We want to build a driverless reach truck. Our dealers keep meeting warehouses with pallet racking and nobody to drive the late shift. The truck has to fetch and store pallets by itself, among people on foot, who should see at a glance what it's up to. Plan on 120 a year. Dealers do the service, so one fitter with ordinary tools must reach the battery and drive without having to set up the navigation again.

It carries 1.6 t at a 500 mm load centre, on 800 x 1,200 pallets picked up from the short side. The top beams are at 7.5 m, and a full load should get there in under 90 seconds. Aisles are 4.0 m, doors 4.5 m high and gates 2.0 m wide. Some sites have goods lifts, so keep the empty truck under 4.6 t. I need 1.3 m/s with a load on level concrete. It runs on 48 V for an eight-hour shift of about ten pallets an hour, and may top up in the pauses. It works indoors, 10 to 35 °C. Forks must swap to ISO 2328 class 2A. The navigation reflectors on site hang between 1.9 and 2.2 m. It has to pass ISO 3691-4.

Works cost should stay under €60,000, and I don't want big tools that 120 trucks a year can't pay for. We have what truck builders usually have: machining, painting, welding, sheet and plate cutting, an electrical shop and an assembly hall. Within an hour's drive there are foundries, a forge, gear cutters, heat treaters, plastics firms of every sort, extruders, metal spinners and hydraulics dealers.

# The design

**1. What the site asks**

Three cases size the truck: a full load at the top with the mast reached out, travel with the load drawn in, and a lift that jams and runs up to the relief valve. Rated load is 1,600 kg x 9.81 = 15.7 kN.

**2. Draw the whole mast in**

Reached out, the forks' face stands about 20 mm past the outriggers. Turning like that, the truck needs 2,560 (turning radius) + 1,447 (load corner) + 200 = 4.21 m of aisle, which is too much. The mast therefore travels 655 mm. Drawn in, the sum is 2,560 + 837 + 200 = 3.60 m. The drive wheel must steer ±90° for that radius, so that the truck turns about the middle of its load axle.

The alternative is a folding linkage behind the forks. It rides up with the load, its mass counts double at the lift cylinders, and its joints add play at 7.5 m. The moving mast keeps the mechanism at the floor: four combined bearings in two channels inside the outriggers, pushed by a 55/32 cylinder.

**3. Legs round the pallet**

The channels stand 958 mm apart, which leaves 79 mm each side of an 800 mm pallet. Each leg is 245 mm wide, with a 267 x 114 wheel and a scanner side by side. With the 56 mm deep channels that makes 1,560 mm, and 1,762 mm over the contact edge.

The battery lies across the body, 1,550 mm behind the load axle, and works as counterweight. The 4.6 t limit is a reason not to carry cast ballast instead.

**4. Three mast stages under a 4.5 m door**

Two stages give two strokes. With rails as long as the door allows, each stroke is about 3.55 m, so 7.1 m in all, short of the top beam. Three stages give 3,100 + 3,100 + 2,140 = 8,340 mm from a mast about 4.05 m high.

One S355 channel, 180 x 56 x 16, serves all six rails and the outriggers. The load's centre is 850 mm ahead of the mast's: 15.7 x 0.85 = 13.3 kN m, or 6.7 kN m a rail. Over a section modulus of 182 cm³ that is 37 N/mm². That is about a tenth of the steel's yield point of 355 N/mm², for the load alone. The flanges' own bending under the rollers and fatigue at the welds have to be worked out before release; sway at full height is open too. Cam followers and shimmed pads at the rail heads hold the next stage to 0.5 mm of play.

**5. Lift, tilt and shift**

- **Mast lift:** two 56 mm rams raise the middle stage, and leaf chains double the inner one. Need: 440 + 2 x (370 + 360 + 1,600) = 5,100 kg, or 50 kN, with estimated stage masses. At the lift's 125 bar relief, less a tenth for friction, they give 55.4 kN.
- **Free lift:** one 80 mm ram needs 2 x 1,960 kg, or 38 kN, and gives 56.5 kN. It needs about 77 bar and the mast about 102, so on a shared oil line it moves first.
- **Pump:** 36 l/min over 49 cm² raises the middle stage at 122 mm/s and the forks at twice that. Half flow is enough for a full load: 7.5 m in 63 s.
- **Tilt:** the load hangs 655 mm ahead of the pivot, 10.3 kN m, or about 11 with the forks. Two 63 mm cylinders, 200 mm below the pivot, give 18 kN m.
- **Side shift:** sliding friction is about 13 kN (0.15 on 17.5 kN of weight and two 34 kN pad forces). The cylinder gives 21 kN.

**6. One wheel drives, steers and brakes**

Two driven wheels would need two gearboxes and two controllers, against the cost aim. One 382 mm wheel under a bought 21:1 gearbox does the work.

- **Traction:** 5,700 kg x 9.81 x 0.02 rolling resistance x 0.191 m = 214 N m. The 6.5 kW motor gives 720 N m at the wheel, at 1.5 m/s.
- **Brake:** 60 N m x 21 / 0.191 m = 6.6 kN, so 1.2 m/s² and about a metre to stop from full speed, plus reaction time. The load wheels have no brakes. With the mast in, the load sits only 35 mm past their axle, so the drive wheel keeps nearly all its share of the weight. Its grip in braking is to be tested.
- **Steering:** with half the truck on the wheel, scrubbing takes about 0.6 x 20 kN x 28 mm (a quarter of the tread's flat width) = 340 N m. The servo gives 2.4 N m x 320 x 0.85 = 650 N m. The slewing bearing's seat and the reducer's pilot are milled into one 25 mm deck in one set-up, because they set the gear centres.

**7. Seeing, and being seen**

Seven safety scanners look out from the skirt, corners, flanks and leg tips. The contact edge backs them up. A safety controller holds the truck to 0.3 m/s with the forks above 0.5 m.

The navigation lidar must look at reflectors between 1.9 and 2.2 m, so it stands on a neck with its window at 2.02 to 2.09 m. The neck carries a head with a display behind two eyes, which shows people what the truck intends.

**8. A shell that leaves the lidar alone**

Two screws free each side shell, whose cables then unplug. With its own four screws and its cables undone, the battery then rolls out to the right. It weighs 330 kg and could roll off as soon as those screws are out, so a steel catch, held to one of its roller bars by two screws, stands against its tray. The fitter first hooks a roller table into the notches at the ends of the bars' guides, and only then takes the catch off. It goes back on before the table is unhooked. Four more screws free the hood, which slides forward past the neck once its cables are unplugged. Two dowels return the neck to its place if it has been off.

**9. Hoses and cables**

Lines for the mast lie in an energy chain of 75 mm bend radius. Two auxiliary hoses and the fork cable then climb over pulleys of the same radius, with the free lift's own hose beside them over the mast's pulley. Clamps anchor each fall. The cables of the turning drive hang in a loop on the steering axis.

**10. Making 120 a year**

- **Chassis, mast, carriages:** S235 and S355, mostly laser-cut or sawn, and welded in jigs. Castings would need patterns for each shape. Bores that must line up are cut after welding.
- **Pins:** 42CrMo4, turned, induction-hardened and ground.
- **Ring gear and pinion:** hobbed and hardened, with ground bores.
- **Hood and side shells:** ABS, vacuum-formed over smooth tools. Injection moulds of that size would break the tooling aim.
- **Head halves, pods, scanner bezel:** moulded PC-ABS, for their bosses and fine edges. Their main walls have 0.6° of draft or more and are about 3 to 4 mm thick. These four moulds are the dearest tooling per truck.
- **Lidar pedestal:** printed PA12, with no tool.
- **Bought:** motors, gearbox, slewing bearing, cylinders, chains, mast bearings, wheels, forks, battery, scanners and controllers.

**11. Assembly**

1. Weld and paint the chassis; fit deck, front and leg scanners, and load wheels.
2. Bolt in the drive unit from below, then the motor and the steering drive.
3. Fit the reach cylinder, and roll the reach carriage into the channels.
4. Put the fork carriage, tilt frame and forks into the inner stage, nest the stages, then close their heads with stops and followers.
5. Mount the mast on the reach carriage.
6. Fit electronics, side scanners, pump, tank, battery and the battery's catch.
7. Fit neck, head and lidar, then hood and side shells.

**12. Check against the brief**

- **1.6 t at 500 mm:** missed. The cylinders carry it on estimated masses, the mast lift only just; tipping stability and mast sway are to be tested. An evenly loaded 1,200 mm pallet has its centre at 600 mm, not 500, and needs a lower rating from that test. No driver is there to judge the load, so the safety controller stops the lift at that lower rating. That refuses the 1.6 t asked for at 500 mm too. How much more counterweight brings the rating at 600 mm up to it, and where that goes within the 4.6 t, has to be worked out.
- **7.5 m beams:** met, fork tops reach 8.4 m.
- **Under 90 s:** met by calculation, 63 s.
- **4.0 m aisle:** met, 3.60 m.
- **4.5 m door:** met, 4.05 m.
- **2.0 m gate:** met, 1.76 m.
- **Under 4.6 t:** to be weighed. The budget is 3,820 kg, but a tally by assembly comes nearer 4,100 kg, and the added counterweight comes on top.
- **1.3 m/s laden:** met by calculation, 1.5 m/s.
- **48 V:** met.
- **Eight hours:** to be tested. Eighty lifts of 0.2 MJ at 60 percent efficiency take 7.4 of the battery's 13.4 kWh. Travel and electronics share the rest, and the contacts return 7.2 kW in pauses.
- **10 to 35 °C:** to be tested. At 10 °C the lift hose loses an estimated 10 bar of the 25 by which the free lift leads.
- **ISO 2328 class 2A:** met for the hooks, 407 mm over the bars. A EUR pallet's openings lie 72 to 300 mm from its middle. Forks at 250 mm would reach 311, so they hang in the carrier's 180 mm notches and take up 119 to 241. The swap to a plain fork is missed: it lacks the seats for the truck's tip and heel sensors. These need holders that clamp on to it. Beside a fork of the same width the openings leave 46 mm inside and 59 outside; how a holder grips the tapered tip without lying under the load, and how its lead is guarded, has to be worked out.
- **Reflectors:** height met. With the mast drawn in, its rails and cylinders stand in a sector of about 55° toward the forks, so navigation is to be tested on site.
- **People see its intent:** display and lamps are there; to be tried with people.
- **ISO 3691-4:** to be tested.
- **One-fitter service:** battery, motor and controls are within reach; to be tried by a dealer. For the gearbox it is missed: that comes out downward with its wheel and slewing bearing, 520 mm tall in all, and the contact edge clears the floor by 70, so for that job the truck must be raised by 450 mm plus the height of a trolley. The chassis needs jacking points and seats for rated stands; where they keep the truck from tipping has to be worked out.
- **Cost and tooling:** not costed. One drive unit, one rail section, plate weldments and formed shells serve it; the moulded head works against it.

The thinnest margin is the mast lift's, about a tenth over the force it needs. That leaves out the pressure lost in the lift hose, so the sum must be done again with this loss and with weighed stages before the rams' size is settled. A higher relief setting would let the truck raise more than it should.

**13. Long pallets, plain forks and a raised truck**

The model that follows has neither the added counterweight, nor the holders for plain forks, nor the jacking points and stand seats, and no truck may be released before they are in.

design.py (build123d, millimetres) builds the pieces and their assembly, and ends with product, the parts list, where each made piece names the folder of its shop programs. Its other words: bodies: what moves as one, the first standing still; joins: how the copies of a body hold; joints: a tree, each at 0 in the pose drawn; stops: copies that meet at the end of a range; loops: pins that close a linkage; couples: gears, screws, belts and cables; rolls: how it runs on the floor; cables: drawn only; order: each copy with the way it comes from, and how far; show: about six seconds of the product at work; along: threaded on before the wire is fixed; carries: the load of its use; yearly: how many are made in a year; spec: the ratings, loads, sizes and flows of such a product; drives: what moves each axis; tools: tool points with their payload; unit: two parts of one bought reducer or screw. Part 1 of 6:

FILE: design.py
"""Driverless reach truck, 1.6 t, 48 V. X runs across, Y along the forks, Z up; the shell's face looks to -Y."""

import math
from functools import cache

from build123d import *


# ---- Chassis
CLEARANCE, FLOOR_T, LEDGE_T, SKIRT_TOP = 75, 12, 10, 300
FLOOR_TOP, LEDGE_Z = CLEARANCE + FLOOR_T, SKIRT_TOP - LEDGE_T
SKIRT_X, SKIRT_FRONT, SKIRT_CREASE, SKIRT_ANGLE, SKIRT_END = 780, -70, 510, 40, 280
SKIRT_T, SKIRT_BEND = 10, 15
SKIRT_CORNER = SKIRT_FRONT + (SKIRT_X - SKIRT_CREASE) * math.tan(math.radians(SKIRT_ANGLE))
BODY_REAR = 940
LIP = [(545, -165), (857, 105), (842, BODY_REAR), (826, 1880)]
EDGE_W, EDGE_H = 24, 22
LEG_X, LEG_T, LEG_START, SOLE_END, LEG_TOP_END = 535, 20, 220, 2130, 2187
LOAD_Y, LOAD_D, LOAD_W = 2310, 267, 114  # wheel
LOAD_X, LOAD_Z = 698.5, LOAD_D / 2  # the wheel stands outboard, beside a scanner
HOOD_Z, HOOD_R, HOOD_T, HOOD_FROM, HOOD_TO, HOOD_LOW = 182, 162, 8, 8, 136, 50  # the hood ends above the scan plane
LEG_SCANNER, LEG_SCANNER_AT, LEG_SCAN_PLANE, LEG_SCANNER_PITCH, LEG_SHELF_T = (80, 95), (598, 2436, 100), 167, 50, 8
TRAY_X, TRAY_END = 300, 1145
WEB_X, WEB_T, WEB_FRONT = 275, 20, 45  # drive bay
DECK_Z, DECK_T, DECK_X, DECK_HOLE, WHEEL_WELL = 517, 25, 320, 270, 480
DECK_SCREWS_Y, DECK_THREAD = (80, 150, 220, 380, 450, 520), 24
PARTITION_Y, WALL_T, PARTITION_X, SHELF_Z, SHELF_T, SHELF_FRONT = 590, 10, 645, 1108, 10, 435
BULKHEAD_Y, BEAM_T = 920, 20
SCAN_W, SCAN_Z0, SCAN_Z1, SCAN_PLANE = 270, 110, 232, 172
BEZEL_W, BEZEL_Z0, BEZEL_Z1, BEZEL_BULGE, BEZEL_END, BEZEL_SLIT = 316, 96, 250, 40, 18, 36
BEZEL_WALL, BEZEL_CHAMFER, BEZEL_DRAFT = 3, 8, 1
BEZEL_HOLES = [(x, z) for x in (-147, 147) for z in (122, 222)]
SCANNER_Y, SCANNER_HOLES = -46, [(x, y) for x in (-35, 35) for y in (-35, 35)]  # its window stands in the middle of the slit
SCANNER_ROOM, SCANNER_NOTCH = 112, 28
CHARGE_AT, CHARGE_POLES, CHARGE_HOLES = (520, 190), [(-45, 0), (45, 0)], [(-100, -35), (100, -35), (-100, 35), (100, 35)]

# ---- Drive unit
DRIVE_Y, DRIVE_D, DRIVE_W = 300, 382, 142
DRIVE_Z = DRIVE_D / 2
HELICAL_RATIO, BEVEL_RATIO, LAYSHAFT_X = 3.5, 6, 110
WHEEL_PCD, WHEEL_WEB_X, WHEEL_WEB_T = 110, 52, 14
GEAR_MODULE, RING_TEETH, PINION_TEETH, BACKLASH = 4, 90, 18, 0.2
RING_Z, RING_T, RING_BORE, RING_PCD = 455, 25, 262, 294
SLEW_Z, SLEW_H, SLEW_BORE, SLEW_RACE, SLEW_D, SLEW_PCD = RING_Z + RING_T, 36, RING_BORE, 326, 390, 362
SLEW_SEAT, SLEW_SPIGOT, PILOT_PLAY = 3, 6, 0.06
SLEW_TOP = DECK_Z + SLEW_SEAT - SLEW_Z
SENSOR_Y, SENSOR_NECK, SENSOR_H, SENSOR_GEAR_W, SENSOR_HOLES = DRIVE_Y - GEAR_MODULE * (RING_TEETH + PINION_TEETH) / 2, 24, 70, 15, [(-36, 0), (36, 0)]
STEER_X, STEER_RATIO, STEER_FLANGE, STEER_PILOT = -GEAR_MODULE * (RING_TEETH + PINION_TEETH) / 2, 64, 46, 90
PINION_W, PINION_BORE, KEY_W, KEY_H, KEY_L, KEY_DEPTH, KEYWAY_TO = 50, 32, 10, 8, 45, 5, 19.3  # DIN 6885 key seat
MOTOR_D, MOTOR_H, MOTOR_PCD, MOTOR_FLANGE_T, BRAKE_H, BRAKE_PCD = 200, 370, 228, 16, 55, 132
REDUCER_H, SERVO_H, SERVO_SHAFT, SERVO_FLAT, COUPLING_Z = 135, 150, 19, 9, 108

# ---- Rails and rollers: one hot-rolled channel serves the mast and the outriggers
RAIL_W, RAIL_H, RAIL_T, RAIL_GAP = 180, 56, 16, 4
# Combined bearings: the ring, picked from graded sizes, runs between the flanges; the side roller runs on the web, and its eccentric sets the play
ROLLER_D, ROLLER_W, ROLLER_BORE, ROLLER_RACE, STUB_COLLAR, STUB_POCKET = 147.5, 30, 60, 86, 10, (46, 24, 14)
SIDE_ROLLER_D, SIDE_ROLLER_W, SIDE_ROLLER_PIN, SIDE_PLAY = 16, 24, 8, 0.5
ROLLER_REACH = RAIL_GAP + RAIL_H - RAIL_T
SIDE_ROLLER_Z = ROLLER_REACH - SIDE_PLAY - SIDE_ROLLER_D / 2
SPIGOT_HOLE = 25
TRACK_Z, TRACK_END = 185, 2440
REACH_BACK, REACH_OUT = -485, 170  # reached out, the forks' face stands 20 past the outriggers

# ---- Reach carriage
CHEEK_X, CHEEK_T, CHEEK_REAR, CHEEK_FRONT, CHEEK_KNEE, CHEEK_TOP = 450, 25, 1540, 2305, 300, 1045
SLED_Z, SLED_T, SLED_FRONT, THRUST_Y, THRUST_TOP = 90, 20, 1885, 1680, 280
REACH_ROLLERS_Y = (1590, 2155)
REACH_CYL_X, REACH_CYL_Z, REACH_CYL_D, REACH_FLANGE = 385, 158, 70, 38
REACH_PIPE, REACH_HEAD, COUPLER_D, COUPLER_L, COUPLER_THREAD = 41, (54, 47, 60), 46, 90, 24
BOSS_Z, BOSS_D, BOSS_EDGE, BOSS_SINK, TRUNNION_D, CHEEK_PLAY = 1010, 160, 5, (26, 17), 70, 0.5

# ---- Mast
MAST_Y, OUTER_X, MAST_TOP = 1980, 425, 4030
MIDDLE_X, INNER_X = OUTER_X - RAIL_H - RAIL_GAP, OUTER_X - 2 * (RAIL_H + RAIL_GAP)
MAST_REAR, MAST_FRONT = MAST_Y - RAIL_W / 2, MAST_Y + RAIL_W / 2
OUTER_Z, MIDDLE_Z, INNER_Z, STAGE_TOP, PLATE_T = SLED_Z + SLED_T, 160, 200, 4010, 25
MIDDLE_ROLLERS_Z, INNER_ROLLERS_Z = (210, 760), (250, 760)
MAST_STROKE, FREE_STROKE = 3100, 1070
STAGE_OVERRUN, CARRIAGE_OVERRUN = 15, 10  # past its stroke, a stage's or the carriage's upper rollers meet steel stops
# The heads of the outer and middle rails guide the next stage: it leans forward on a cam follower, and a shimmed pad on the stop faces its web
HEAD_ROLLERS_Z, HEAD_ROLLER_D, HEAD_ROLLER_W, HEAD_ECCENTRIC, HEAD_STUD, HEAD_PLAY = (3790, 3890), 62, 29, 28, 24, 0.5
HEAD_ROLLER_Y = MAST_FRONT + HEAD_PLAY + HEAD_ROLLER_D / 2
STAGE_STOP, STAGE_STOP_SCREWS, STAGE_STOP_THREAD = (80, 60, 30), (-15, 15), 24
STAGE_STOP_Z = INNER_ROLLERS_Z[1] + MAST_STROKE + STAGE_OVERRUN + (ROLLER_D + STAGE_STOP[1]) / 2
GUIDE_PAD, GUIDE_PAD_HOLES = (76, 54, 12), [(-24, 0), (24, 0)]
GUIDE_SHIM_T = ROLLER_REACH - STAGE_STOP[2] - GUIDE_PAD[2] - HEAD_PLAY
HEAD_RIB, HEAD_GUSSET, HEAD_GUSSET_X = (680, 50, 40), (48, 110, 12), 345
TIES_Z, TIE_Y, TIE_SIZE = (2765, 3292), 1660, 100
CAP_Y, CAP_Z, CAP_W, CAP_H, BEAM_WALL = 1610, 3940, 200, 120, 8
VENT_D, VENT_AT = 6, 40
CLAMP_T, SLEEVE_D, SLEEVE_WALL, EAR_SCREWS = 12, 70, 5, [(-18, -66), (18, -66)]
MIDDLE_TIES_Z, MIDDLE_TIE_Y, MIDDLE_TIE_H, MIDDLE_TIE_T, MIDDLE_TIE_BEND = (1200, 2690, 3215), 1795, 120, 12, 24  # behind the shell and the outer ties
MAST_PLATE, MAST_PLATE_X, MAST_PLATE_SCREWS = (64, 64, 2), 195, [(-22, 0), (22, 0)]
STAGE_RELIEF = 14
LIFT_X, LIFT_Y, LIFT_D, LIFT_ROD, LIFT_TOP, CLAMP_Z, GUIDE_Z = 372, 1800, 90, 56, 3560, 3515, 3700
FOOT_REAR, MIDDLE_FOOT_Z, FOOT_BOLTS = 1715, 195, [(x, 1794) for x in (-285, 20, 110, 285)]
CHAIN_X, CHAIN_R, CHAIN_D, SHEAVE_Y, SHEAVE_Z, SHEAVE_W = 288, 55, 16, 1800, 3870, 30
HANGER_T, PIN_D, BUSH_D = 12, 35, 39
PIN_FLANGE, PIN_FLANGE_T, PIN_SCREWS = 72, 8, [(0, -27), (0, 27)]
SHEAVE_BORE, SHEAVE_RACE, SHEAVE_BEARING_W = 62, 46, 36  # NNF 5007 sheave bearing
ANCHOR_TAKE_UP, SHORT_TAKE_UP, ANCHOR_TAIL, ANCHOR_CLEVIS = 50, 10, 22, 38  # the short ones pass under the sheaves on the carriage
END_PLAY, PIN_PLAY = 0.4, 0.8
HANGER_GAP = SHEAVE_BEARING_W / 2 + END_PLAY
HANGER_X = CHAIN_X - HANGER_GAP - HANGER_T
HOSE_R, LIFT_HOSE = 75, 20  # the lift's compact DN12 hose may bend to 50 inside, and has 65; the cables have 7.5 diameters
PULLEY_D, PULLEY_W, PULLEY_GROOVES = 2 * HOSE_R + 18, 64, [(13, LIFT_HOSE), (31, 10), (43.5, 10), (56, 10)]  # place and hose diameter
OUTER_LUG_Z, LUG_T = 2752, 25
INNER_LUG_Z, INNER_LUG_W, INNER_LUG_T, INNER_LUG_NOSE = 325, 30, 40, 20
RAM_Y, RAM_D, RAM_ROD, RAM_TOP, CROSSHEAD_Z, CROSSHEAD_D, FREE_CHAIN_X, STEADY_Z = 1990, 100, 80, 1380, 1505, 70, 86, 1250
RAM_BORE, CROSSHEAD_FLAT, CHAIN_GUARD_THREAD = 90, 30, 16
CHAIN_GUARD_T, CHAIN_GUARD_W, CHAIN_GUARD_X, CHAIN_GUARD_GAP, CHAIN_GUARD_HOLES = 4, 60, (62, 102), 3, [(-35, 0), (35, 0)]
INNER_TIE_T, INNER_TIE_H, INNER_TIES_Z, TIE_WINDOW = 15, 160, (INNER_Z, 1190), (-172, 76)
FOOT_FRONT, FOOT_RIB = 2032, (70, 20)
MAST_PULLEY_X, RAM_PULLEY_X = PULLEY_W + END_PLAY / 2 + PIN_FLANGE_T - HANGER_X, -FREE_CHAIN_X - HANGER_GAP
HOSE_CLAMP_Z, HOSE_STAND, HOSE_CLAMP_T, HOSE_CLAMP_HOLES = 345, 15, 8, (-8, -25)
CROSS_BAR_H, CROSS_BARS_Z = 70, (2695, 3218, STAGE_TOP - 70)

# ---- Fork carriage, tilt frame and side shifter
CARRIAGE_X, CARRIAGE_ROLLERS_Z = INNER_X - RAIL_H - RAIL_GAP, (305, 820)
CROSS_Y, CROSS_T, CROSS_Z, CHAIN_PLATE_Z, CROSS_WINDOW = 2080, 20, 115, 255, (RAM_PULLEY_X - PULLEY_GROOVES[2][0], 298)
CARRIAGE_RIB = (60, 12)
PIVOT_Y, PIVOT_Z, TILT_RANGE = 2175, 385, (-2, 4)
TILT_X, TILT_CYL_Z, TILT_PIN_Y, TILT_D, TILT_BORE = 140, 185, 2195, 80, 63
TILT_TRUNNION_Y, TILT_TRUNNION_D, TILT_BUSH_D, TILT_COLLAR = 2125, 30, 34, 84
TILT_BLOCK, TILT_BLOCK_X, TILT_BLOCK_SCREWS = (52, 100), TILT_COLLAR / 2 + 0.5, (-36, 36)
HORN_FRONT, HORN_BLOCK, HORN_BLOCK_AT = 22, (40, 60), (-3, 100)  # from the pivot
TILT_RIB_Z, TILT_RIB = 235, (40, 20)
FRAME_Y, FRAME_X, FRAME_Z0, FRAME_Z1 = 2235, 330, 140, 460
PAD_T, PADS_Z, PAD_HOLES, PAD_SINK, PAD_SLEEVE, PAD_BORE, SLEEVE_RIM = 15, (165, 438), (-270, -90, 90, 270), (15, 9), 8, 8.2, 1
STRIP_T, STRIP_X, STRIP_HOLES, STRIP_THREAD = 10, 315, (-300, -110, 60, 286), 14
WEAR, SHIM_T = 2.5, 3  # the screws' heads lie that far under a sliding face; shims are picked from 0.5 to 6 thick to set the play
BACK_STRIP_Z = FRAME_Z1 - 12
SHIFTER_Y, SHIFTER_T, SHIFTER_X, SHIFT = FRAME_Y + PLATE_T + PAD_T + 0.3, 15, 380, 60
BAR_Z0, BAR_SPAN, BAR_LIP, FORK_THROAT = 101, 407, 13, 16.5  # ISO 2328 class 2A fork carrier and hooks
BAR_Z1 = BAR_Z0 + BAR_SPAN
SHIFT_CYL_Y, SHIFT_CYL_Z, SHIFT_D, SHIFT_BORE, SHIFT_FEET = 2175, 535, 60, 50, [(x, 2236) for x in (-80, 80)]
SHIFT_PORT_X, SHIFT_FERRULE, SHIFT_BOW = 80, 17, 80  # the hoses bow that far out from the selector valve
SHOULDER_D, SHOULDER_L, SHIFT_FLOAT, SHIFT_END_PLAY = 12, 30, 1.5, 0.3
SHIFT_PAD, SHIFT_SENSOR, SHIFT_SENSOR_HOLES = 38, (2 * SHIFT + 20, 20, 12), [(-SHIFT, 0), (SHIFT, 0)]
KEEPER_T, KEEPER_LIP, KEEPER_PLAY, KEEPER_DROP, KEEPER_SCREWS_X, KEEPER_THREAD = 20, 15, 0.5, 3, (-335, -90, 90, 335), 25
FORK_L, FORK_W, FORK_T, FORK_X, FORK_Z = 1070, 122, 40, 180, 25  # a EUR pallet's openings lie 72 to 300 from its middle
FORK_BACK, FORK_TIP = SHIFTER_Y + SHIFTER_T, FORK_T + FORK_L
FORK_SENSOR, FORK_SENSOR_HOLES, FORK_GROOVE, FORK_TAPER = (36, 10, 12), [(-10, 0), (10, 0)], 6, 560
TIP_SENSOR_AT, HEEL_SENSOR_AT = (FORK_TIP - 90, FORK_T - 7), (FORK_T / 2, 110)
NOTCHES_X, NOTCH_DEPTH = [s * x for s in (1, -1) for x in (75, 120, FORK_X, 250, 290)], 8
REST_X, REST_TOP, REST_KNEE, REST_FOOT_X, REST_FOOT_Z, REST_D, REST_BEND, REST_BAR_Z = 540, 1240, 560, 366, 280, 25, 90, 665
REST_FOOT_T, REST_BOLTS, SLATS_X = 15, [(REST_FOOT_X, 245), (REST_FOOT_X, 460)], (-330, -110, 110, 330)
REST_Y = FORK_BACK + REST_FOOT_T + REST_D / 2

# ---- Shell: a hood between two side shells, formed over smooth tools
SHELL_T, SHELL_FOOT, SHELL_TOP, SEAM = 4, 301, 1476, 1.5
CREASE_X, FACET_X, SIDE_X, CREASE_R = 440, 680, 700, 20
SPINE = [(0, 200, 0), (0, 620, 4000), (76, 1300, 250), (222, SHELL_TOP, 250), (1040, SHELL_TOP, 0)]  # y, z, corner radius
CROWN, HUMP, HUMP_Y, WELL_R, WELL_WALL, GROOVE_DEPTH, GROOVE_W, GROOVE_TOP = 22, 118, 200, 298, 90, 6, 42, 1085
EDGE_STATIONS = (0, 0.16, 0.29, 0.415, 0.51, 0.585, 0.655, 0.74, 0.86, 1)
FACET_EDGE = [(195, 200), (200, 530), (222, 790), (256, 1030), (292, 1200), (345, 1315), (432, 1392), (560, 1443), (755, 1482), (1040, 1514)]
SIDE_EDGE = [(250, 200), (255, 530), (277, 790), (310, 1020), (344, 1175), (388, 1275), (460, 1338), (575, 1380), (760, 1412), (1040, 1436)]
HOOD_TILT = math.degrees(math.atan2(SHELL_TOP + HUMP - SHELL_FOOT, BODY_REAR))
HOOD_FRAME = Plane(origin=(0, 0, SHELL_FOOT), x_dir=(1, 0, 0), z_dir=(0, -math.sin(math.radians(HOOD_TILT)), math.cos(math.radians(HOOD_TILT))))
SIDE_FRAMES = [Plane(origin=(s * CREASE_X, 0, 0), x_dir=(0, s, 0), z_dir=(s, 0, 0)) for s in (1, -1)]
SIDE_DEPTH, BOND = SIDE_X - CREASE_X, 0.1
INSERT_T, INSERT_X, INSERT_DROP = 3, 285, 48
BADGE_Z, PLINTH, BADGE, PLINTH_T, BADGE_T = 1128, (102, 64), (83, 46), 4, 2
LIGHT_Z0, LIGHT_Z1, LIGHT_W, LIGHT_SLOT, LIGHT_DEPTH, LIGHT_THREAD, DOT_Z, DOT_D = 470, 950, 20, 20.4, 22, 9, 1011, 25
PILOTS_X, PILOT_HOLE, BUTTON_HOLE = (-152, -76, 76, 152), 8.2, 22.3  # IEC 60947-5-1 panel hole
BUTTONS_Y, STOP_Z, BUTTON_PITCH = 823, 1168, 62
SLOT_Z, SLOT_W, SLOT_Y = 374, 20, (42, 158)
BLOCK, BLOCK_T, PEG_HOLE, PEG_CLEAR, INSERT_BORE = 40, 30, 7.97, 9, 6
HOOP_X, HOOP_T, HOOP_W, HOOP_GAP, HOOP_KNEE_Z, HOOP_KNEE = 422, 8, 50, 3.5, 1460, 100
REAR_BLOCKS_Z, TOP_BLOCK_X, SIDE_PEG_Y, FRONT_PEG_X = (520, 1330), 395, 400, 370
HOOD_SLOT, COVER_FRONT, COVER_BLOCK_X = 330, 580, 110  # behind the neck the hood is open, and a cover closes it

# ---- Neck and head
NECK_Y, NECK_D, NECK_T, NECK_SWEEP, HEAD_Z = 510, 315, 2, 359.9, 1610
POST_D, POST_WALL, POST_CAP_H, POST_PCD, POST_BORE, DISC_T, COLUMN, COLUMN_WALL = 101.6, 4, 20, 74, 32, 6, 40, 3
POST_TOP, POST_PORT, POST_PORT_Z, COLUMN_PORT, COLUMN_PORT_Z = HEAD_Z - DISC_T, 25, 1235, 20, 110
NECK_WINDOW, TRIM_R = (124, 84), 10
HEAD_W, HEAD_H, HEAD_WALL, HEAD_EDGE, DRAFT = 400, 338, 3.5, 18, math.tan(math.radians(0.6))
HEAD_PROFILES = {-1: [(-232, 232 * DRAFT, 36), (-210, 304, 30), (-104, HEAD_H - 104 * DRAFT, 200)],  # y, z, corner radius
                 1: [(204, 204 * DRAFT, 36), (204, 318, 36), (110, HEAD_H - 110 * DRAFT, 200)]}
FACE_W, FACE_H, FACE_R, FACE_T, FACE_RECESS, FACE_MID = 350, 236, 24, 3, 1.4, 156
EYE_X, EYE_Z, EYE_R, EYE_SWEEP, EYE_W, EYE_T, FACE_CAMERA = 80, 10, 56, 90, 12, 5, (-153, 96)
VISOR_W, VISOR_OUT, VISOR_T, VISOR_AT = 300, 10, (2.6, 1.8), 123  # the brow over the window: thickness at root and edge
POD_ROWS = [(0, -200, 186, 157, 56), (18, -184, 184, 150, 54), (36, -150, 182, 133, 46), (52, -102, 180, 107, 32)]  # out, front, rear, half height, corner
POD_Z, POD_WALL, POD_INSERT, POD_SCREWS = 167, 3, (262, 166), [(y, z) for y in (-70, 70) for z in (-55, 55)]
POD_TOP, POD_RECESS, POD_INSERT_Y, RIVET_NUT = 4.2, 1.4, 44, (6, 11, 0.7)  # nut: hole, length, flange
POD_INSERT_T, MAGNET, POD_MAGNETS = 2, (10, 3), [(y, z) for y in (-40, 145) for z in (-60, 60)]
LIDAR_PLATE_D, LIDAR_PCD = 166, 146
COLUMN_L, HEAD_PINS = HEAD_H + 0.8, [(-130, 0), (130, 0)]
LIDAR_Z = HEAD_Z + COLUMN_L + DISC_T
LIDAR_D, LIDAR_BASE_H, LIDAR_BAND_H, LIDAR_CAP_H, PEDESTAL_D, PEDESTAL_H = 130, 62, 76, 12, 188, 62

# ---- Battery, hydraulics and electrics
BATTERY, BATTERY_Y, BATTERY_PLUG = (1223, 283, 784), 760, (-500, 1000)
BATTERY_HOLES, BATTERY_FOOT = [(x, y) for x in (-630, 630) for y in (-90, 90)], 648
BED_T, BED_SCREWS, BATTERY_STOPS = 12, [(x, 130) for x in (-450, 0, 450)], [(-BATTERY_FOOT - 4, BATTERY_Y + y) for y in (-40, 40)]
BATTERY_Z = SKIRT_TOP + BED_T
CATCH, CATCH_AT, CATCH_SCREWS = (34, 24, 20), (BATTERY[0] / 2 + 18, 129), [(-8, 0), (8, 0)]  # on a roller bed, beside the battery's foot
TABLE_NOTCH = (624, 636, 10)  # from, to and depth, in the beds' guides: a roller table hooks in here from outside
PUMP_AT, PUMP_FOOT, PUMP_MOUNT_H, PUMP_MOTOR_H = (470, 385), 88, 30, 380
TANK_AT, TANK = (-505, 420), (290, 230, 600)
TANK_HOLES = [(x, y) for x in (-100, 100) for y in (-135, 135)]
PANEL_X, PANEL_Z0, PANEL_Z1, PANEL_T = 400, 720, 1100, 10
PANEL_SCREWS = [(x, z) for x in (-385, 0, 385) for z in (735, 897)]
# Flanged units: width, height, depth, and the middle of each copy on the face that carries it
INVERTER, INVERTERS_AT = (230, 165, 80), [(-265, 1005), (265, 1005)]
STEER_DRIVER, STEER_DRIVER_AT = (180, 110, 55), (-260, 815)
CONVERTER, CONVERTER_AT = (170, 100, 50), (260, 815)
CONTACTOR, CONTACTORS_AT = (100, 80, 85), [(-65, 1040), (65, 1040)]
FUSE, FUSE_AT, STEER_FUSE_AT, CONTROL_FUSE_AT, PRECHARGE_AT = (100, 50, 45), (-65, 965), (-65, 905), (65, 905), (65, 965)
VALVES, VALVES_AT = (190, 140, 75), (535, 940)
COMPUTER, COMPUTER_AT = (260, 170, 70), (-360, 720)
SAFETY, SAFETY_AT = (340, 110, 70), (360, 720)
SAFETY_PLUGS = ["computer", "stop left", "pendant", "corner left", "leg scanner left", "flank left", "reach encoder", "sounder", "brake", "wheel speed", "steer angle", "scanner", "edge", "corner right",
                "supply", "contactor 1", "contactor 2", "inverter 1", "inverter 2", "steer driver", "mast", "forks", "valves", "leg scanner right", "flank right", "reset", "stop right"]
SOUNDER, SOUNDER_AT, SOUNDER_LEAD = (90, 70, 40), (0, 1300), (90, 1318)
FORK_HUB, FORK_HUB_AT, HUB_PLUGS = (170, 70, 45), (100, 790), ["trunk", "selector", "fork left", "camera", "shift", "fork right", "tilt"]
INCLINOMETER, INCLINOMETER_AT = (70, 36, 30), (110, 414)
MAST_SWITCH, MAST_SWITCH_AT = (70, 36, 56), (-60, 1815)
RADIO, RADIO_AT = (140, 90, 40), (0, 800)
SELECTOR, SELECTOR_AT = (130, 90, 55), (-100, 790)
CAMERA, CAMERA_AT = (150, 50, 45), (0, 325)
MANIFOLD, MANIFOLD_AT = (130, 55, 60), (-166, 1748)
DRAW_WIRE, MAST_WIRE_AT, FREE_WIRE_AT, REACH_WIRE_AT = (100, 60, 46), (205, 1778), (165, 2000), (-330, 190)
# Side scanners: one looks through the slot in each corner facet, and one stands behind each rear edge of the shell and looks along the flank
CORNER_AT, CORNER_ANGLE, FLANK_AT, FLANK_LEAD, SIDE_SCANNER_HOLES = (532, 137), 39, (690, 990), (590, 990), [(-26, 53), (26, 53)]
LINK_Y, LINK_Z, LINK_D, LINK_CLAMP_X, LINK_CLAMP_HOLES = 412, (1055, 1085), 13, -60, [(-14, 12), (14, 12)]  # the main links, plus and minus, pass behind the steering loop
FAN, FAN_T, FAN_AT, FAN_PITCH, GUARD_T = 120, 38, (300, 1330), 105, 2
IO_BOARD, IO_AT, IO_HOLES = (150, 90), (0, 815), [(x, y) for x in (-70, 70) for y in (-40, 40)]
IO_PLUGS = {"supply": (50, -36), "bus": (-50, 36), "fan": (50, 36), "lamp": (28, 36), "brow": (-5, 36), "buttons": (-40, -36)}
LAMP_BOARD, LAMP_HOLES, LAMP_PLUG, BOARD_SPACER, BOARD_T = (560, 22), (-265, -150, -35, 80, 170), (190, 0), 6, 1.6
# The energy chain lies on the floor's tray, bends up in the drive bay, and runs out through the cross beam to the reach carriage
CARRIER_X, CARRIER_W, CARRIER_H, CARRIER_BAND, CARRIER_PITCH, CARRIER_LINKS, CARRIER_FIXED = -214, 91, 32, 8, 46, 11, 980
CARRIER_LOW = FLOOR_TOP + CARRIER_H / 2
CARRIER_HIGH, CARRIER_BEND_Y = CARRIER_LOW + 2 * HOSE_R, CARRIER_FIXED - (REACH_OUT - REACH_BACK) / 2
CARRIER_ROOM, CARRIER_SCREWS, CARRIER_FOOT_SCREWS = 7, [(x, -46) for x in (-30, 30)], [(x, 20) for x in (-56, 56)]
HOSE_HOLE, HOSE_WINDOW, SLED_WINDOW = (440, 550), (361, 245), (CARRIER_X, 246)
HOSE_HOLE_SIZE, HOSE_WINDOW_SIZE, SLED_WINDOW_SIZE = (170, 64, 20), (120, 40, 12), (90, 44, 20)  # width, height, corner
GROMMET_T, GROMMET_HOLE = 2, 24
WEB_HOLE, EDGE_LEAD, CHARGE_LEAD, WIRE_LEAD, WIRE_HOLE, SHELF_WINDOW = (110, 400), (230, 20), (-660, 520), (-332, 562), (-410, 240), (440, 520)

CLEAR = {3: 3.4, 4: 4.5, 5: 5.5, 6: 6.6, 8: 9, 10: 11, 12: 13.5, 16: 17.5, 20: 22}
PITCH = {3: 0.5, 4: 0.7, 5: 0.8, 6: 1, 8: 1.25, 10: 1.5, 12: 1.75, 16: 2, 20: 2.5, 22: 1.5, 24: 1.5}
TAPPING_PILOT, TAPPING_CLEAR = 3.3, 4.5
RIGHT, LEFT, AHEAD, BACK, UP, DOWN = (1, 0, 0), (-1, 0, 0), (0, 1, 0), (0, -1, 0), (0, 0, 1), (0, 0, -1)
SIDES = (1, -1)
ON_FLOOR = (Align.CENTER, Align.CENTER, Align.MIN)


# ================================================================ Features
def polar(r, angle, centre=(0, 0)):
    return (centre[0] + r * math.cos(math.radians(angle)), centre[1] + r * math.sin(math.radians(angle)))


def bolt_circle(d, count, start=0, centre=(0, 0)):
    return [polar(d / 2, start + 360 * k / count, centre) for k in range(count)]


def square(half, centre=(0, 0)):
    return [(centre[0] + x, centre[1] + y) for x in (-half, half) for y in (-half, half)]


def moved(points, by):
    return [(x + by[0], y + by[1]) for x, y in points]


def mirrored(half):
    """The whole outline from its right half."""
    return [*half, *[(-p[0], *p[1:]) for p in reversed(half)]]


def cone(d0, d1, z0, z1, at, plane=Plane.XY, mode=Mode.ADD):
    """A drafted boss or cored hole, d0 across at z0."""
    with Locations(*[plane.location * Pos(x, y, z0) for x, y in at]):
        Cone(d0 / 2, d1 / 2, z1 - z0, align=ON_FLOOR, mode=mode)


def unit_holes(size, centre=(0, 0)):
    """The four fixing holes in the flange of a bought unit."""
    return [(centre[0] + i * (size[0] / 2 - 9), centre[1] + j * (size[1] / 2 - 10)) for i in (-1, 1) for j in (-1, 1)]


def outline(corners, plane=Plane.XY):
    """A sketch through corners (x, y) or (x, y, radius)."""
    turning = sum(a[0] * b[1] - b[0] * a[1] for a, b in zip(corners, [*corners[1:], corners[0]]))
    with BuildSketch(plane) as sketch:
        Polygon(*[c[:2] for c in (corners if turning > 0 else corners[::-1])], align=None)
        for c in corners:
            if len(c) > 2 and c[2]:
                fillet(sketch.vertices().sort_by_distance((c[0], c[1], 0))[0], c[2])
    return sketch.sketch


def oblong(x0, x1, y0, y1, r=0, plane=Plane.XY):
    return outline([(x0, y0, r), (x1, y0, r), (x1, y1, r), (x0, y1, r)], plane)


def boss(d, z0, z1, at=((0, 0),), plane=Plane.XY, mode=Mode.ADD):
    with Locations(*[plane.location * Pos(x, y, min(z0, z1)) for x, y in at]):
        Cylinder(d / 2, abs(z1 - z0), align=ON_FLOOR, mode=mode)


def holes(d, z0, z1, at=((0, 0),), plane=Plane.XY):
    boss(d, z0, z1, at, plane, Mode.SUBTRACT)


def blind_threads(size, face, depth, at=((0, 0),), plane=Plane.XY):
    """Tapped from the face by depth, which may be negative; the drill goes two pitches further."""
    holes(size, face, face + depth, at, plane)
    holes(tap_drill(size), face, face + depth + math.copysign(2 * PITCH[size], depth), at, plane)


def tap_drill(size):
    return round(size - PITCH[size] + 0.01, 1)


def countersinks(size, top, at, plane=Plane.XY, sunk=0):
    """Seats for ISO 10642 heads, flush with the face at top or sunk under it."""
    depth = (2.24 * size - CLEAR[size]) / 2 + sunk
    with Locations(*[plane.location * Pos(x, y, top - depth) for x, y in at]):
        Cone(CLEAR[size] / 2, 1.12 * size + sunk, depth, align=ON_FLOOR, mode=Mode.SUBTRACT)


def block(x0, x1, y0, y1, z0, z1, mode=Mode.ADD):
    with Locations(((x0 + x1) / 2, (y0 + y1) / 2, (z0 + z1) / 2)):
        Box(abs(x1 - x0), abs(y1 - y0), abs(z1 - z0), mode=mode)


def window(centre, w, h, r, depth):
    extrude(oblong(centre[0] - w / 2, centre[0] + w / 2, centre[1] - h / 2, centre[1] + h / 2, r), depth, mode=Mode.SUBTRACT)


def turned_outline(steps, edge):
    """(radius, z) along a shaft of steps (diameter, from, to), its outer corners broken by edge."""
    points = []
    for k, (d, z0, z1) in enumerate(steps):
        before, after = steps[k - 1][0] if k else 0, steps[k + 1][0] if k + 1 < len(steps) else 0
        points += [(d / 2 - edge, z0), (d / 2, z0 + edge)] if before < d - 4 * edge else [(d / 2, z0)]
        points += [(d / 2, z1 - edge), (d / 2 - edge, z1)] if after < d - 4 * edge else [(d / 2, z1)]
    return points


def turn(steps, bore=0, edge=1):
    z0, z1 = steps[0][1], steps[-1][2]
    inside = [(bore / 2 + edge, z1), (bore / 2, z1 - edge), (bore / 2, z0 + edge), (bore / 2 + edge, z0)] if bore else [(0, z1), (0, z0)]
    revolve(outline([*turned_outline(steps, edge), *inside], Plane.XZ), Axis.Z)


def gear_outline(teeth):
    """Involute spur teeth of 20 degrees, the first on +X, with the root that a hob's round tip leaves."""
    pitch = GEAR_MODULE * teeth / 2
    base, tip, root = pitch * math.cos(math.radians(20)), pitch + GEAR_MODULE, pitch - 1.25 * GEAR_MODULE
    involute = lambda r: math.degrees(math.sqrt(r * r / base ** 2 - 1) - math.acos(base / r))
    half = lambda r: 90 / teeth - math.degrees(BACKLASH / 2 / pitch) + involute(pitch) - involute(max(r, base))
    nose, slope = 0.33 * GEAR_MODULE, math.tan(math.radians(20))
    deep = pitch - root - nose
    corner = math.pi * GEAR_MODULE / 4 + BACKLASH / 2 - deep * slope - nose * math.hypot(1, slope)

    def rolled(u):
        x, y = (v * (1 + nose / math.hypot(deep, u)) for v in (deep, u))
        return math.hypot(pitch - x, y), 180 / teeth - math.degrees(math.atan2(y, pitch - x) - (u - corner) / pitch)

    fillet_points = [rolled(f * deep / slope) for f in (0, 0.1, 0.25, 0.5, 0.75, 1)]
    start, foot = fillet_points[-1][0], fillet_points[0][1]
    flank = [fillet_points[-1], *((r, half(r)) for r in (start + (tip - start) * f for f in (0.2, 0.45, 0.72, 1)))]
    arc = lambda *points: Edge.make_three_point_arc(*[polar(*p) for p in points])
    tooth = [arc((tip, -half(tip)), (tip, 0), (tip, half(tip))), arc((root, foot), (root, 180 / teeth), (root, 360 / teeth - foot))]
    tooth += [Edge.make_spline([Vector(polar(r, s * angle)) for r, angle in points]) for s in SIDES for points in (flank, fillet_points)]
    return Face(Wire([edge.rotate(Axis.Z, 360 * k / teeth) for k in range(teeth) for edge in tooth]))


# ================================================================ Chassis
SKIRT_PLAN = [(SKIRT_CREASE, SKIRT_FRONT, SKIRT_BEND + SKIRT_T), (SKIRT_X, SKIRT_CORNER, SKIRT_BEND + SKIRT_T)]
DECK_SCREWS = [(s * (WEB_X + WEB_T / 2), y) for s in SIDES for y in DECK_SCREWS_Y]
LEG_SCANNER_HOLES = square(LEG_SCANNER_PITCH / 2)
AXLE_D, AXLE_HOLE, AXLE_HEAD_T, AXLE_SCREWS = 50, 50.5, 8, [(0, -35), (0, 35)]
STOP_L, STOP_SCREWS = 36, (-40, 40)
PEGS = [*[(s * FRONT_PEG_X, SHELL_T + BOND + BLOCK_T / 2) for s in SIDES], *[(s * (SIDE_X - SHELL_T - BOND - BLOCK_T / 2), SIDE_PEG_Y) for s in SIDES]]
CORNER_PLACES = [Pos(s * CORNER_AT[0], CORNER_AT[1], SKIRT_TOP) * Rot(0, 0, s * CORNER_ANGLE) for s in SIDES]
FLANK_PLACES = [Pos(s * FLANK_AT[0], FLANK_AT[1], SKIRT_TOP) * Rot(0, 0, s * 90) for s in SIDES]
REAR_SCREWS = [*[(s * (SIDE_X - SHELL_T - BOND - BLOCK / 2), z) for s in SIDES for z in REAR_BLOCKS_Z],
               *[(s * x, SHELL_TOP + HUMP - SHELL_T - 2 * BOND - BLOCK / 2) for x in (TOP_BLOCK_X, COVER_BLOCK_X) for s in SIDES]]


def make_floor():
    """Its rim is the lip that carries the contact edge; its tongue is the tray of the mast's hoses."""
    with BuildPart() as part:
        extrude(outline(mirrored([*LIP[:3], (TRAY_X, BODY_REAR, 20), (TRAY_X, TRAY_END, 30)])), FLOOR_T)
        holes(6, 0, FLOOR_T, moved(CARRIER_FOOT_SCREWS, (CARRIER_X, CARRIER_FIXED)))
        holes(WHEEL_WELL, 0, FLOOR_T, [(0, DRIVE_Y)])
        holes(96, 0, FLOOR_T, [(STEER_X, DRIVE_Y)])
        holes(20, 0, FLOOR_T, [EDGE_LEAD])
        holes(CLEAR[6], 0, FLOOR_T, moved(SCANNER_HOLES, (0, SCANNER_Y)))
        countersinks(6, 0, [(x, -y) for x, y in moved(SCANNER_HOLES, (0, SCANNER_Y))], Plane.XY.rotated((180, 0, 0)))
    return part.part


def make_leg_sole():
    with BuildPart() as part:
        extrude(outline([(LEG_X, BODY_REAR), LIP[2], LIP[3], (SKIRT_X + 10, LIP[3][1] + 110, 20), (SKIRT_X + 10, SOLE_END, 5), (LEG_X, SOLE_END)]), FLOOR_T)
    return part.part


def make_skirt():
    slip = lambda angle: SKIRT_T * math.tan(math.radians(angle / 2))
    inside = [(SKIRT_CREASE - slip(SKIRT_ANGLE), SKIRT_FRONT + SKIRT_T, SKIRT_BEND), (SKIRT_X - SKIRT_T, SKIRT_CORNER + slip(90 - SKIRT_ANGLE), SKIRT_BEND)]
    with BuildPart() as part:
        extrude(outline(mirrored([*SKIRT_PLAN, (SKIRT_X, SKIRT_END), (SKIRT_X - SKIRT_T, SKIRT_END), *inside[::-1]])), LEDGE_Z - FLOOR_TOP)
        extrude(oblong(-SCAN_W / 2, SCAN_W / 2, SCAN_Z0 - FLOOR_TOP, SCAN_Z1 - FLOOR_TOP, 10, Plane.XZ), -SKIRT_FRONT, mode=Mode.SUBTRACT)
        block(-SCANNER_ROOM / 2, SCANNER_ROOM / 2, SKIRT_FRONT, 0, 0, SCAN_PLANE - FLOOR_TOP, Mode.SUBTRACT)
        holes(TAPPING_CLEAR, 0, -SKIRT_FRONT, moved(BEZEL_HOLES, (0, -FLOOR_TOP)), Plane.XZ)
    return part.part


def leg_cheek(start):
    """One wall of an outrigger, round at its end for the wheel hood."""
    with BuildPart() as part:
        boss(2 * HOOD_R, 0, LEG_T, [(LOAD_Y, HOOD_Z)])
        block(LOAD_Y - HOOD_R, LOAD_Y + HOOD_R, 0, HOOD_LOW, 0, LEG_T, Mode.SUBTRACT)
        block(start, LOAD_Y, FLOOR_TOP, LEDGE_Z, 0, LEG_T)
        holes(AXLE_HOLE, 0, LEG_T, [(LOAD_Y, LOAD_Z)])
    return part.part


def make_leg_inner():
    cheek = leg_cheek(LEG_START)
    with BuildPart() as part:
        add(cheek)
        holes(12, 0, LEG_T, [(TRACK_END - STOP_L / 2, TRACK_Z + z) for z in STOP_SCREWS])
    return part.part


def make_leg_outer():
    cheek = leg_cheek(SKIRT_END)
    with BuildPart() as part:
        add(cheek)
        holes(8, 0, LEG_T, moved(AXLE_SCREWS, (LOAD_Y, LOAD_Z)))
    return part.part


def make_leg_outer_left():
    """It also carries the charging contacts"""
    cheek = make_leg_outer()
    with BuildPart() as part:
        add(cheek)
        holes(6, 0, LEG_T, moved(CHARGE_HOLES, CHARGE_AT))
        window(CHARGE_AT, 140, 44, 20, LEG_T)
    return part.part


def make_leg_top():
    corner = (-LEG_X, -BODY_REAR)
    with BuildPart() as part:
        block(0, SKIRT_X - LEG_X, 0, LEG_TOP_END - BODY_REAR, 0, LEDGE_T)
        holes(6, 0, LEDGE_T, moved([tuple((FLANK_PLACES[0] * Pos(*p)).position)[:2] for p in SIDE_SCANNER_HOLES], corner))
        holes(GROMMET_HOLE, 0, LEDGE_T, moved([FLANK_LEAD], corner))
    return part.part


def make_wheel_hood():
    with BuildPart() as part:
        revolve(oblong(HOOD_R, HOOD_R + HOOD_T, 0, SKIRT_X - LEG_X, 0, Plane.XZ), Axis.Z, HOOD_TO - HOOD_FROM)
    return part.part


def make_scanner_shelf():
    """In an outrigger's tip, about the scanner's axis"""
    half = LEG_SCANNER[0] / 2
    with BuildPart() as part:
        extrude(outline([(LEG_X + LEG_T - LEG_SCANNER_AT[0], -half - 20), (half, -half - 20, 10), (half, half + 3, 10), (LEG_X + LEG_T - LEG_SCANNER_AT[0], half + 3, 10)]), LEG_SHELF_T)
        holes(CLEAR[5], 0, LEG_SHELF_T, LEG_SCANNER_HOLES)
    return part.part


def make_web():
    with BuildPart() as part:
        extrude(outline([(WEB_FRONT, FLOOR_TOP), (BULKHEAD_Y, FLOOR_TOP), (BULKHEAD_Y, LEDGE_Z), (PARTITION_Y, LEDGE_Z), (PARTITION_Y, DECK_Z), (WEB_FRONT, DECK_Z)]), WEB_T)
        holes(60, 0, WEB_T, [WEB_HOLE])
        blind_threads(10, -DECK_Z, DECK_THREAD, [(y, WEB_T / 2) for y in DECK_SCREWS_Y], Plane.XZ)
    return part.part


def make_cross_beam():
    with BuildPart() as part:
        block(-LEG_X, LEG_X, FLOOR_TOP, LEDGE_Z, 0, BEAM_T)
        holes(REACH_CYL_D + 1, 0, BEAM_T, [(REACH_CYL_X, REACH_CYL_Z)])
        holes(12, 0, BEAM_T, square(REACH_FLANGE, (REACH_CYL_X, REACH_CYL_Z)))
        window((REACH_CYL_X, REACH_CYL_Z + REACH_PIPE - 6), 22, 30, 6, BEAM_T)
        window(HOSE_WINDOW, *HOSE_WINDOW_SIZE, BEAM_T)
        window((CARRIER_X, CARRIER_LOW), CARRIER_W + 2 * CARRIER_ROOM, 4 * HOSE_R + CARRIER_H + 2 * CARRIER_ROOM, 10, BEAM_T)
        holes(GROMMET_HOLE, 0, BEAM_T, [WIRE_HOLE])
        holes(5, 0, BEAM_T, unit_holes(DRAW_WIRE, REACH_WIRE_AT))
    return part.part


def make_ledge():
    with BuildPart() as part:
        extrude(outline(mirrored([*SKIRT_PLAN, (SKIRT_X, BODY_REAR)])), LEDGE_T)
        block(-WEB_X - WEB_T - 0.5, WEB_X + WEB_T + 0.5, WEB_FRONT - 0.5, PARTITION_Y + 0.5, 0, LEDGE_T, Mode.SUBTRACT)
        window(HOSE_HOLE, *HOSE_HOLE_SIZE, LEDGE_T)
        holes(50, 0, LEDGE_T, mirrored([CHARGE_LEAD]))
        holes(GROMMET_HOLE, 0, LEDGE_T, [WIRE_LEAD])
        holes(10, 0, LEDGE_T, moved(BATTERY_HOLES, (0, BATTERY_Y)))
        holes(10, 0, LEDGE_T, square(PUMP_FOOT, PUMP_AT))
        holes(8, 0, LEDGE_T, moved(TANK_HOLES, TANK_AT))
        holes(6, 0, LEDGE_T, PEGS[:2])
        holes(6, 0, LEDGE_T, [tuple((place * Pos(*p)).position)[:2] for place in CORNER_PLACES for p in SIDE_SCANNER_HOLES])
        holes(6, 0, LEDGE_T, [(x, BATTERY_Y + s * y) for s in SIDES for x, y in BED_SCREWS])
        holes(PEG_HOLE, 0, LEDGE_T, [*PEGS[2:], *BATTERY_STOPS])
    return part.part


def make_battery_catch():
    """It keeps the unscrewed battery from rolling out, and comes off once the roller table is hooked on."""
    wide, long, high = CATCH
    with BuildPart() as part:
        block(-wide / 2, wide / 2, -long / 2, long / 2, 0, high)
        holes(CLEAR[6], 0, high, CATCH_SCREWS)
    return part.part


def make_deck():
    """Screwed on, so that it stays as it was milled: the slewing bearing's seat and the reducer's pilot set the gears' centres."""
    with BuildPart() as part:
        extrude(oblong(-DECK_X, DECK_X, WEB_FRONT, PARTITION_Y - 2, 10), DECK_T)
        holes(DECK_HOLE, 0, DECK_T, [(0, DRIVE_Y)])
        holes(SLEW_D, 0, SLEW_SEAT, [(0, DRIVE_Y)])
        holes(CLEAR[10], 0, DECK_T, [*bolt_circle(SLEW_PCD, 8, 22.5, (0, DRIVE_Y)), *DECK_SCREWS])
        holes(STEER_PILOT, 0, DECK_T, [(STEER_X, DRIVE_Y)])
        holes(8, 0, DECK_T, square(STEER_FLANGE, (STEER_X, DRIVE_Y)))
        holes(SENSOR_NECK + 0.4, 0, DECK_T, [(0, SENSOR_Y)])
        block(-SENSOR_NECK / 2 - 0.2, SENSOR_NECK / 2 + 0.2, WEB_FRONT, SENSOR_Y, 0, DECK_T, Mode.SUBTRACT)
        holes(6, 0, DECK_T, moved(SENSOR_HOLES, (0, SENSOR_Y)))
    return part.part


def make_partition():
    with BuildPart() as part:
        block(-PARTITION_X, PARTITION_X, SKIRT_TOP, SHELF_Z, 0, WALL_T)
        window(BATTERY_PLUG, 130, 90, 15, WALL_T)
        holes(8, 0, WALL_T, [*PANEL_SCREWS, *unit_holes(VALVES, VALVES_AT)])
    return part.part


def make_bulkhead():
    inset = SHELL_T + 3
    with BuildPart() as part:
        extrude(outline(mirrored([(SIDE_X - inset, SKIRT_TOP), (SIDE_X - inset, 1422), (FACET_X - inset, 1494), (CREASE_X, SHELL_TOP + HUMP - inset)])), WALL_T)
        holes(CLEAR[5], 0, WALL_T, REAR_SCREWS)
        holes(4, 0, WALL_T, square(FAN_PITCH / 2, FAN_AT))
        holes(5, 0, WALL_T, unit_holes(SOUNDER, SOUNDER_AT))
        holes(GROMMET_HOLE, 0, WALL_T, [SOUNDER_LEAD])
        with BuildSketch() as vents:
            with Locations(FAN_AT, (-FAN_AT[0], FAN_AT[1])), GridLocations(0, 21, 1, 5):
                SlotOverall(84, 10)
        extrude(vents.sketch, WALL_T, mode=Mode.SUBTRACT)
    return part.part


def make_shelf():
    with BuildPart() as part:
        extrude(outline([(-PARTITION_X, SHELF_FRONT, 15), (PARTITION_X, SHELF_FRONT, 15), (PARTITION_X, BULKHEAD_Y), (-PARTITION_X, BULKHEAD_Y)]), SHELF_T)
        holes(60, 0, SHELF_T, [(0, NECK_Y)])
        for s in SIDES:
            window((s * SHELF_WINDOW[0], SHELF_WINDOW[1]), 120, 70, 20, SHELF_T)
        holes(5, 0, SHELF_T, [*unit_holes(COMPUTER, COMPUTER_AT), *unit_holes(SAFETY, SAFETY_AT), *unit_holes(RADIO, RADIO_AT), *moved(LINK_CLAMP_HOLES, (LINK_CLAMP_X, SHELF_FRONT))])
    return part.part


def rail(length, spigots=()):
    """A length of hot-rolled mast channel, drilled for the spigots of its stubs."""
    with BuildPart() as part:
        extrude(outline(mirrored([(RAIL_W / 2, 0), (RAIL_W / 2, RAIL_H), (RAIL_W / 2 - RAIL_T, RAIL_H), (RAIL_W / 2 - RAIL_T, RAIL_T)])), length)
        if spigots:
            holes(SPIGOT_HOLE, 0, -RAIL_T, [(0, z) for z in spigots], Plane.XZ)
    return part.part


def make_track():
    channel = rail(TRACK_END - BODY_REAR)
    with BuildPart() as part:
        add(channel)
        holes(CLEAR[12], 0, -RAIL_T, [(x, TRACK_END - BODY_REAR - STOP_L / 2) for x in STOP_SCREWS], Plane.XZ)
    return part.part


def make_track_stop():
    with BuildPart() as part:
        extrude(oblong(-STOP_L / 2, STOP_L / 2, -66, 66, 5), PLATE_T)
        holes(CLEAR[12], 0, PLATE_T, [(0, z) for z in STOP_SCREWS])
    return part.part

def bezel_body(inset):
    """Two curved lips with the scan slit between them, as a solid with draft."""
    half, high, slit = BEZEL_W / 2, BEZEL_Z1 - BEZEL_Z0, SCAN_PLANE - BEZEL_Z0
    rise = BEZEL_BULGE - BEZEL_END
    radius, deep, lean = (half ** 2 + rise ** 2) / (2 * rise), 2 * BEZEL_BULGE, math.tan(math.radians(BEZEL_DRAFT))
    low = [(BEZEL_BULGE, inset - BEZEL_BULGE * lean), (BEZEL_CHAMFER + 0.4 * inset - BEZEL_BULGE, inset + BEZEL_BULGE * lean), (inset - BEZEL_BULGE, BEZEL_CHAMFER + 0.4 * inset + BEZEL_BULGE * lean)]
    section = outline([*low, *[(y, high - z) for y, z in reversed(low)]], Plane.YZ)
    plan = outline(mirrored([(half - inset, 0), (half - inset - deep * lean, -deep)]), Plane.XY.offset(-10))
    opening = oblong(-SCAN_W / 2 - inset, SCAN_W / 2 + inset, slit - BEZEL_SLIT / 2 - inset, slit + BEZEL_SLIT / 2 + inset, 2 + inset, Plane.XZ)
    with BuildPart() as part:
        revolve(section, Axis((0, radius - BEZEL_BULGE, 0), UP))
        extrude(plan, high + 20, dir=UP, mode=Mode.INTERSECT)
        extrude(opening, deep, taper=-BEZEL_DRAFT, mode=Mode.SUBTRACT)
    return part.part


def bezel_notch():
    """The scanner stands through the bezel's floor and both walls of its slit."""
    plan = outline(mirrored([(SCANNER_ROOM / 2 + 2, 0), (SCANNER_ROOM / 2, -SCANNER_NOTCH, 10)]), Plane.XY.offset(-1))
    return extrude(plan, SCAN_PLANE - BEZEL_Z0 + BEZEL_SLIT, dir=UP)


def make_scanner_bezel():
    outer, inner, notch, fixings = bezel_body(0), bezel_body(BEZEL_WALL), bezel_notch(), moved(BEZEL_HOLES, (0, -BEZEL_Z0))
    with BuildPart() as part:
        add(outer)
        add([inner, notch], mode=Mode.SUBTRACT)
        cone(8, 8.5, 0, BEZEL_END + 1, fixings, Plane.XZ)
        cone(TAPPING_PILOT, TAPPING_PILOT - 0.3, 0, BEZEL_END, fixings, Plane.XZ, Mode.SUBTRACT)
    return part.part


# ================================================================ Load wheels
BEARING_D, BEARING_W, BEARING_RACE, BEARING_SPAN = 90, 20, 68, 110  # 6210-2RS
AXLE = [(AXLE_D - 0.02, 0, SKIRT_X - LEG_X - 2), (90, SKIRT_X - LEG_X - 2, SKIRT_X - LEG_X - 2 + AXLE_HEAD_T)]
SPACER_BORE = 50.5
WHEEL_SPACER, WHEEL_WASHER_T = [(62, 0, LOAD_X - BEARING_SPAN / 2 - LEG_X - LEG_T - 0.5)], 6
BEARING_SPACER = [(62, 0, BEARING_SPAN - 2 * BEARING_W)]


def make_load_axle():
    with BuildPart() as part:
        turn(AXLE)
        holes(CLEAR[8], AXLE[1][1], AXLE[1][2], AXLE_SCREWS)
    return part.part


def make_wheel_spacer():
    with BuildPart() as part:
        turn(WHEEL_SPACER, SPACER_BORE, 0.5)
    return part.part


def make_wheel_washer():
    return ring(SPACER_BORE, WHEEL_SPACER[0][0], WHEEL_WASHER_T)


def make_bearing_spacer():
    with BuildPart() as part:
        turn(BEARING_SPACER, SPACER_BORE, 0.5)
    return part.part


def make_load_wheel():
    with BuildPart() as part:
        revolve(oblong(38, LOAD_D / 2, -LOAD_W / 2, LOAD_W / 2, 0, Plane.XZ), Axis.Z)
        fillet(part.edges().filter_by(GeomType.CIRCLE).group_by(SortBy.RADIUS)[-1], 8)
        for s in SIDES:
            holes(BEARING_D, s * (BEARING_SPAN / 2 - BEARING_W), s * LOAD_W / 2)
            revolve(oblong(62, 98, *sorted((s * 16, s * LOAD_W / 2)), 0, Plane.XZ), Axis.Z, mode=Mode.SUBTRACT)
    return part.part


def ring(bore, outside, width):
    with BuildPart() as part:
        boss(outside, 0, width)
        holes(bore, 0, width)
    return part.part


# ================================================================ Steering gear
PINION = [(GEAR_MODULE * (PINION_TEETH + 2), 0, PINION_W)]
PINION_WASHER = [(44, 0, 6)]


def make_ring_gear():
    teeth = gear_outline(RING_TEETH)
    with BuildPart() as part:
        extrude(teeth, RING_T, dir=UP)
        holes(RING_BORE, 0, RING_T)
        holes(CLEAR[10], 0, RING_T, bolt_circle(RING_PCD, 8, 22.5))
    return part.part


def make_pinion():
    teeth = gear_outline(PINION_TEETH)
    with BuildPart() as part:
        extrude(teeth, PINION_W, dir=UP)
        holes(PINION_BORE, 0, PINION_W)
        block(0, KEYWAY_TO, -KEY_W / 2, KEY_W / 2, 0, PINION_W, Mode.SUBTRACT)
    return part.part


def make_pinion_washer():
    with BuildPart() as part:
        turn(PINION_WASHER, 0, 0.5)
        holes(CLEAR[12], 0, PINION_WASHER[0][2])
    return part.part


# ================================================================ Reach carriage
STUB = [(SPIGOT_HOLE - 0.2, -12, 0), (75, 0, STUB_COLLAR), (ROLLER_BORE + 0.04, STUB_COLLAR, STUB_COLLAR + ROLLER_W)]
TRUNNION = [(SPIGOT_HOLE - 0.2, -12, 0), (110, 0, CHEEK_X - OUTER_X - CHEEK_PLAY), (TRUNNION_D, CHEEK_X - OUTER_X - CHEEK_PLAY, CHEEK_X - OUTER_X + CHEEK_T + CHEEK_PLAY)]
TRUNNION_THREAD, BOSS = 32, [(BOSS_D, 0, 30)]


def make_cheek():
    """It rises to an open saddle for the mast's trunnion."""
    with BuildPart() as part:
        extrude(outline([(CHEEK_REAR, SLED_Z, 10), (CHEEK_FRONT, SLED_Z, 10), (CHEEK_FRONT, CHEEK_KNEE, 60), (MAST_Y + 95, CHEEK_TOP, 20), (MAST_Y - 150, CHEEK_TOP, 20), (THRUST_Y + 40, THRUST_TOP, 60), (CHEEK_REAR, THRUST_TOP, 30)]), CHEEK_T)
        with BuildSketch() as saddle:
            with Locations((MAST_Y, BOSS_Z + 50)):
                SlotCenterToCenter(100, TRUNNION_D + 0.5, rotation=90)
        extrude(saddle.sketch, CHEEK_T, mode=Mode.SUBTRACT)
        holes(SPIGOT_HOLE, 0, CHEEK_T, [(y, TRACK_Z) for y in REACH_ROLLERS_Y])
    return part.part


def make_sled_floor():
    with BuildPart() as part:
        block(-CHEEK_X, CHEEK_X, THRUST_Y - 15, SLED_FRONT, 0, SLED_T)
        holes(16, 0, SLED_T, FOOT_BOLTS)
        holes(32, 0, SLED_T, mirrored([(LIFT_X, LIFT_Y)]))  # the lift cylinders' screws come out through these
    return part.part


def make_thrust_plate():
    with BuildPart() as part:
        block(-CHEEK_X, CHEEK_X, OUTER_Z, THRUST_TOP, 0, SLED_T)
        holes(CLEAR[20], 0, SLED_T, [(REACH_CYL_X, REACH_CYL_Z)])
        window(SLED_WINDOW, *SLED_WINDOW_SIZE, SLED_T)
        holes(6, 0, SLED_T, moved(CARRIER_SCREWS, (CARRIER_X, CARRIER_HIGH)))
    return part.part


def make_roller_stub():
    """It fills the bearing's whole width; its pocket takes the side roller's carrier, and keeps that from turning."""
    long, wide, deep = STUB_POCKET
    with BuildPart() as part:
        turn(STUB)
        with BuildSketch(Plane.XY.offset(STUB[-1][2])):
            SlotOverall(long, wide)
        extrude(amount=-deep, mode=Mode.SUBTRACT)
    return part.part


def make_trunnion():
    with BuildPart() as part:
        turn(TRUNNION)
        blind_threads(16, TRUNNION[-1][2], -TRUNNION_THREAD)
    return part.part


def make_boss_cap():
    with BuildPart() as part:
        turn(BOSS, 0, BOSS_EDGE)
        holes(CLEAR[16], 0, BOSS[0][2])
        holes(BOSS_SINK[0], BOSS[0][2] - BOSS_SINK[1], BOSS[0][2])
    return part.part


# ================================================================ Mast
SHEAVE = [(124, 0, 3), (2 * CHAIN_R - CHAIN_D, 3, SHEAVE_W - 3), (124, SHEAVE_W - 3, SHEAVE_W)]  # ISO 4347 leaf chain BL544, 22.8 over its pins
PULLEY_RIMS = [0, *(z + s * (d / 2 + 0.25) for z, d in PULLEY_GROOVES for s in (-1, 1)), PULLEY_W]
PULLEY = [(2 * HOSE_R - PULLEY_GROOVES[k // 2][1] - 1 if k % 2 else PULLEY_D, z0, z1) for k, (z0, z1) in enumerate(zip(PULLEY_RIMS, PULLEY_RIMS[1:]))]
PULLEY_BORE = PIN_D + 0.2
CLIP_GROOVE, CLIP_T = 33, 1.5  # DIN 471 for a 35 shaft
PIN_RUN = PIN_D - 0.03


def headed_pin(grip, d=PIN_RUN, groove=CLIP_GROOVE):
    """Steps of a pin with a head at z = 0 and a circlip groove past its grip."""
    end = grip + PIN_PLAY
    return [(d + 11, -6, 0), (d, 0, end), (groove, end, end + 1.6), (d, end + 1.6, end + 6)]
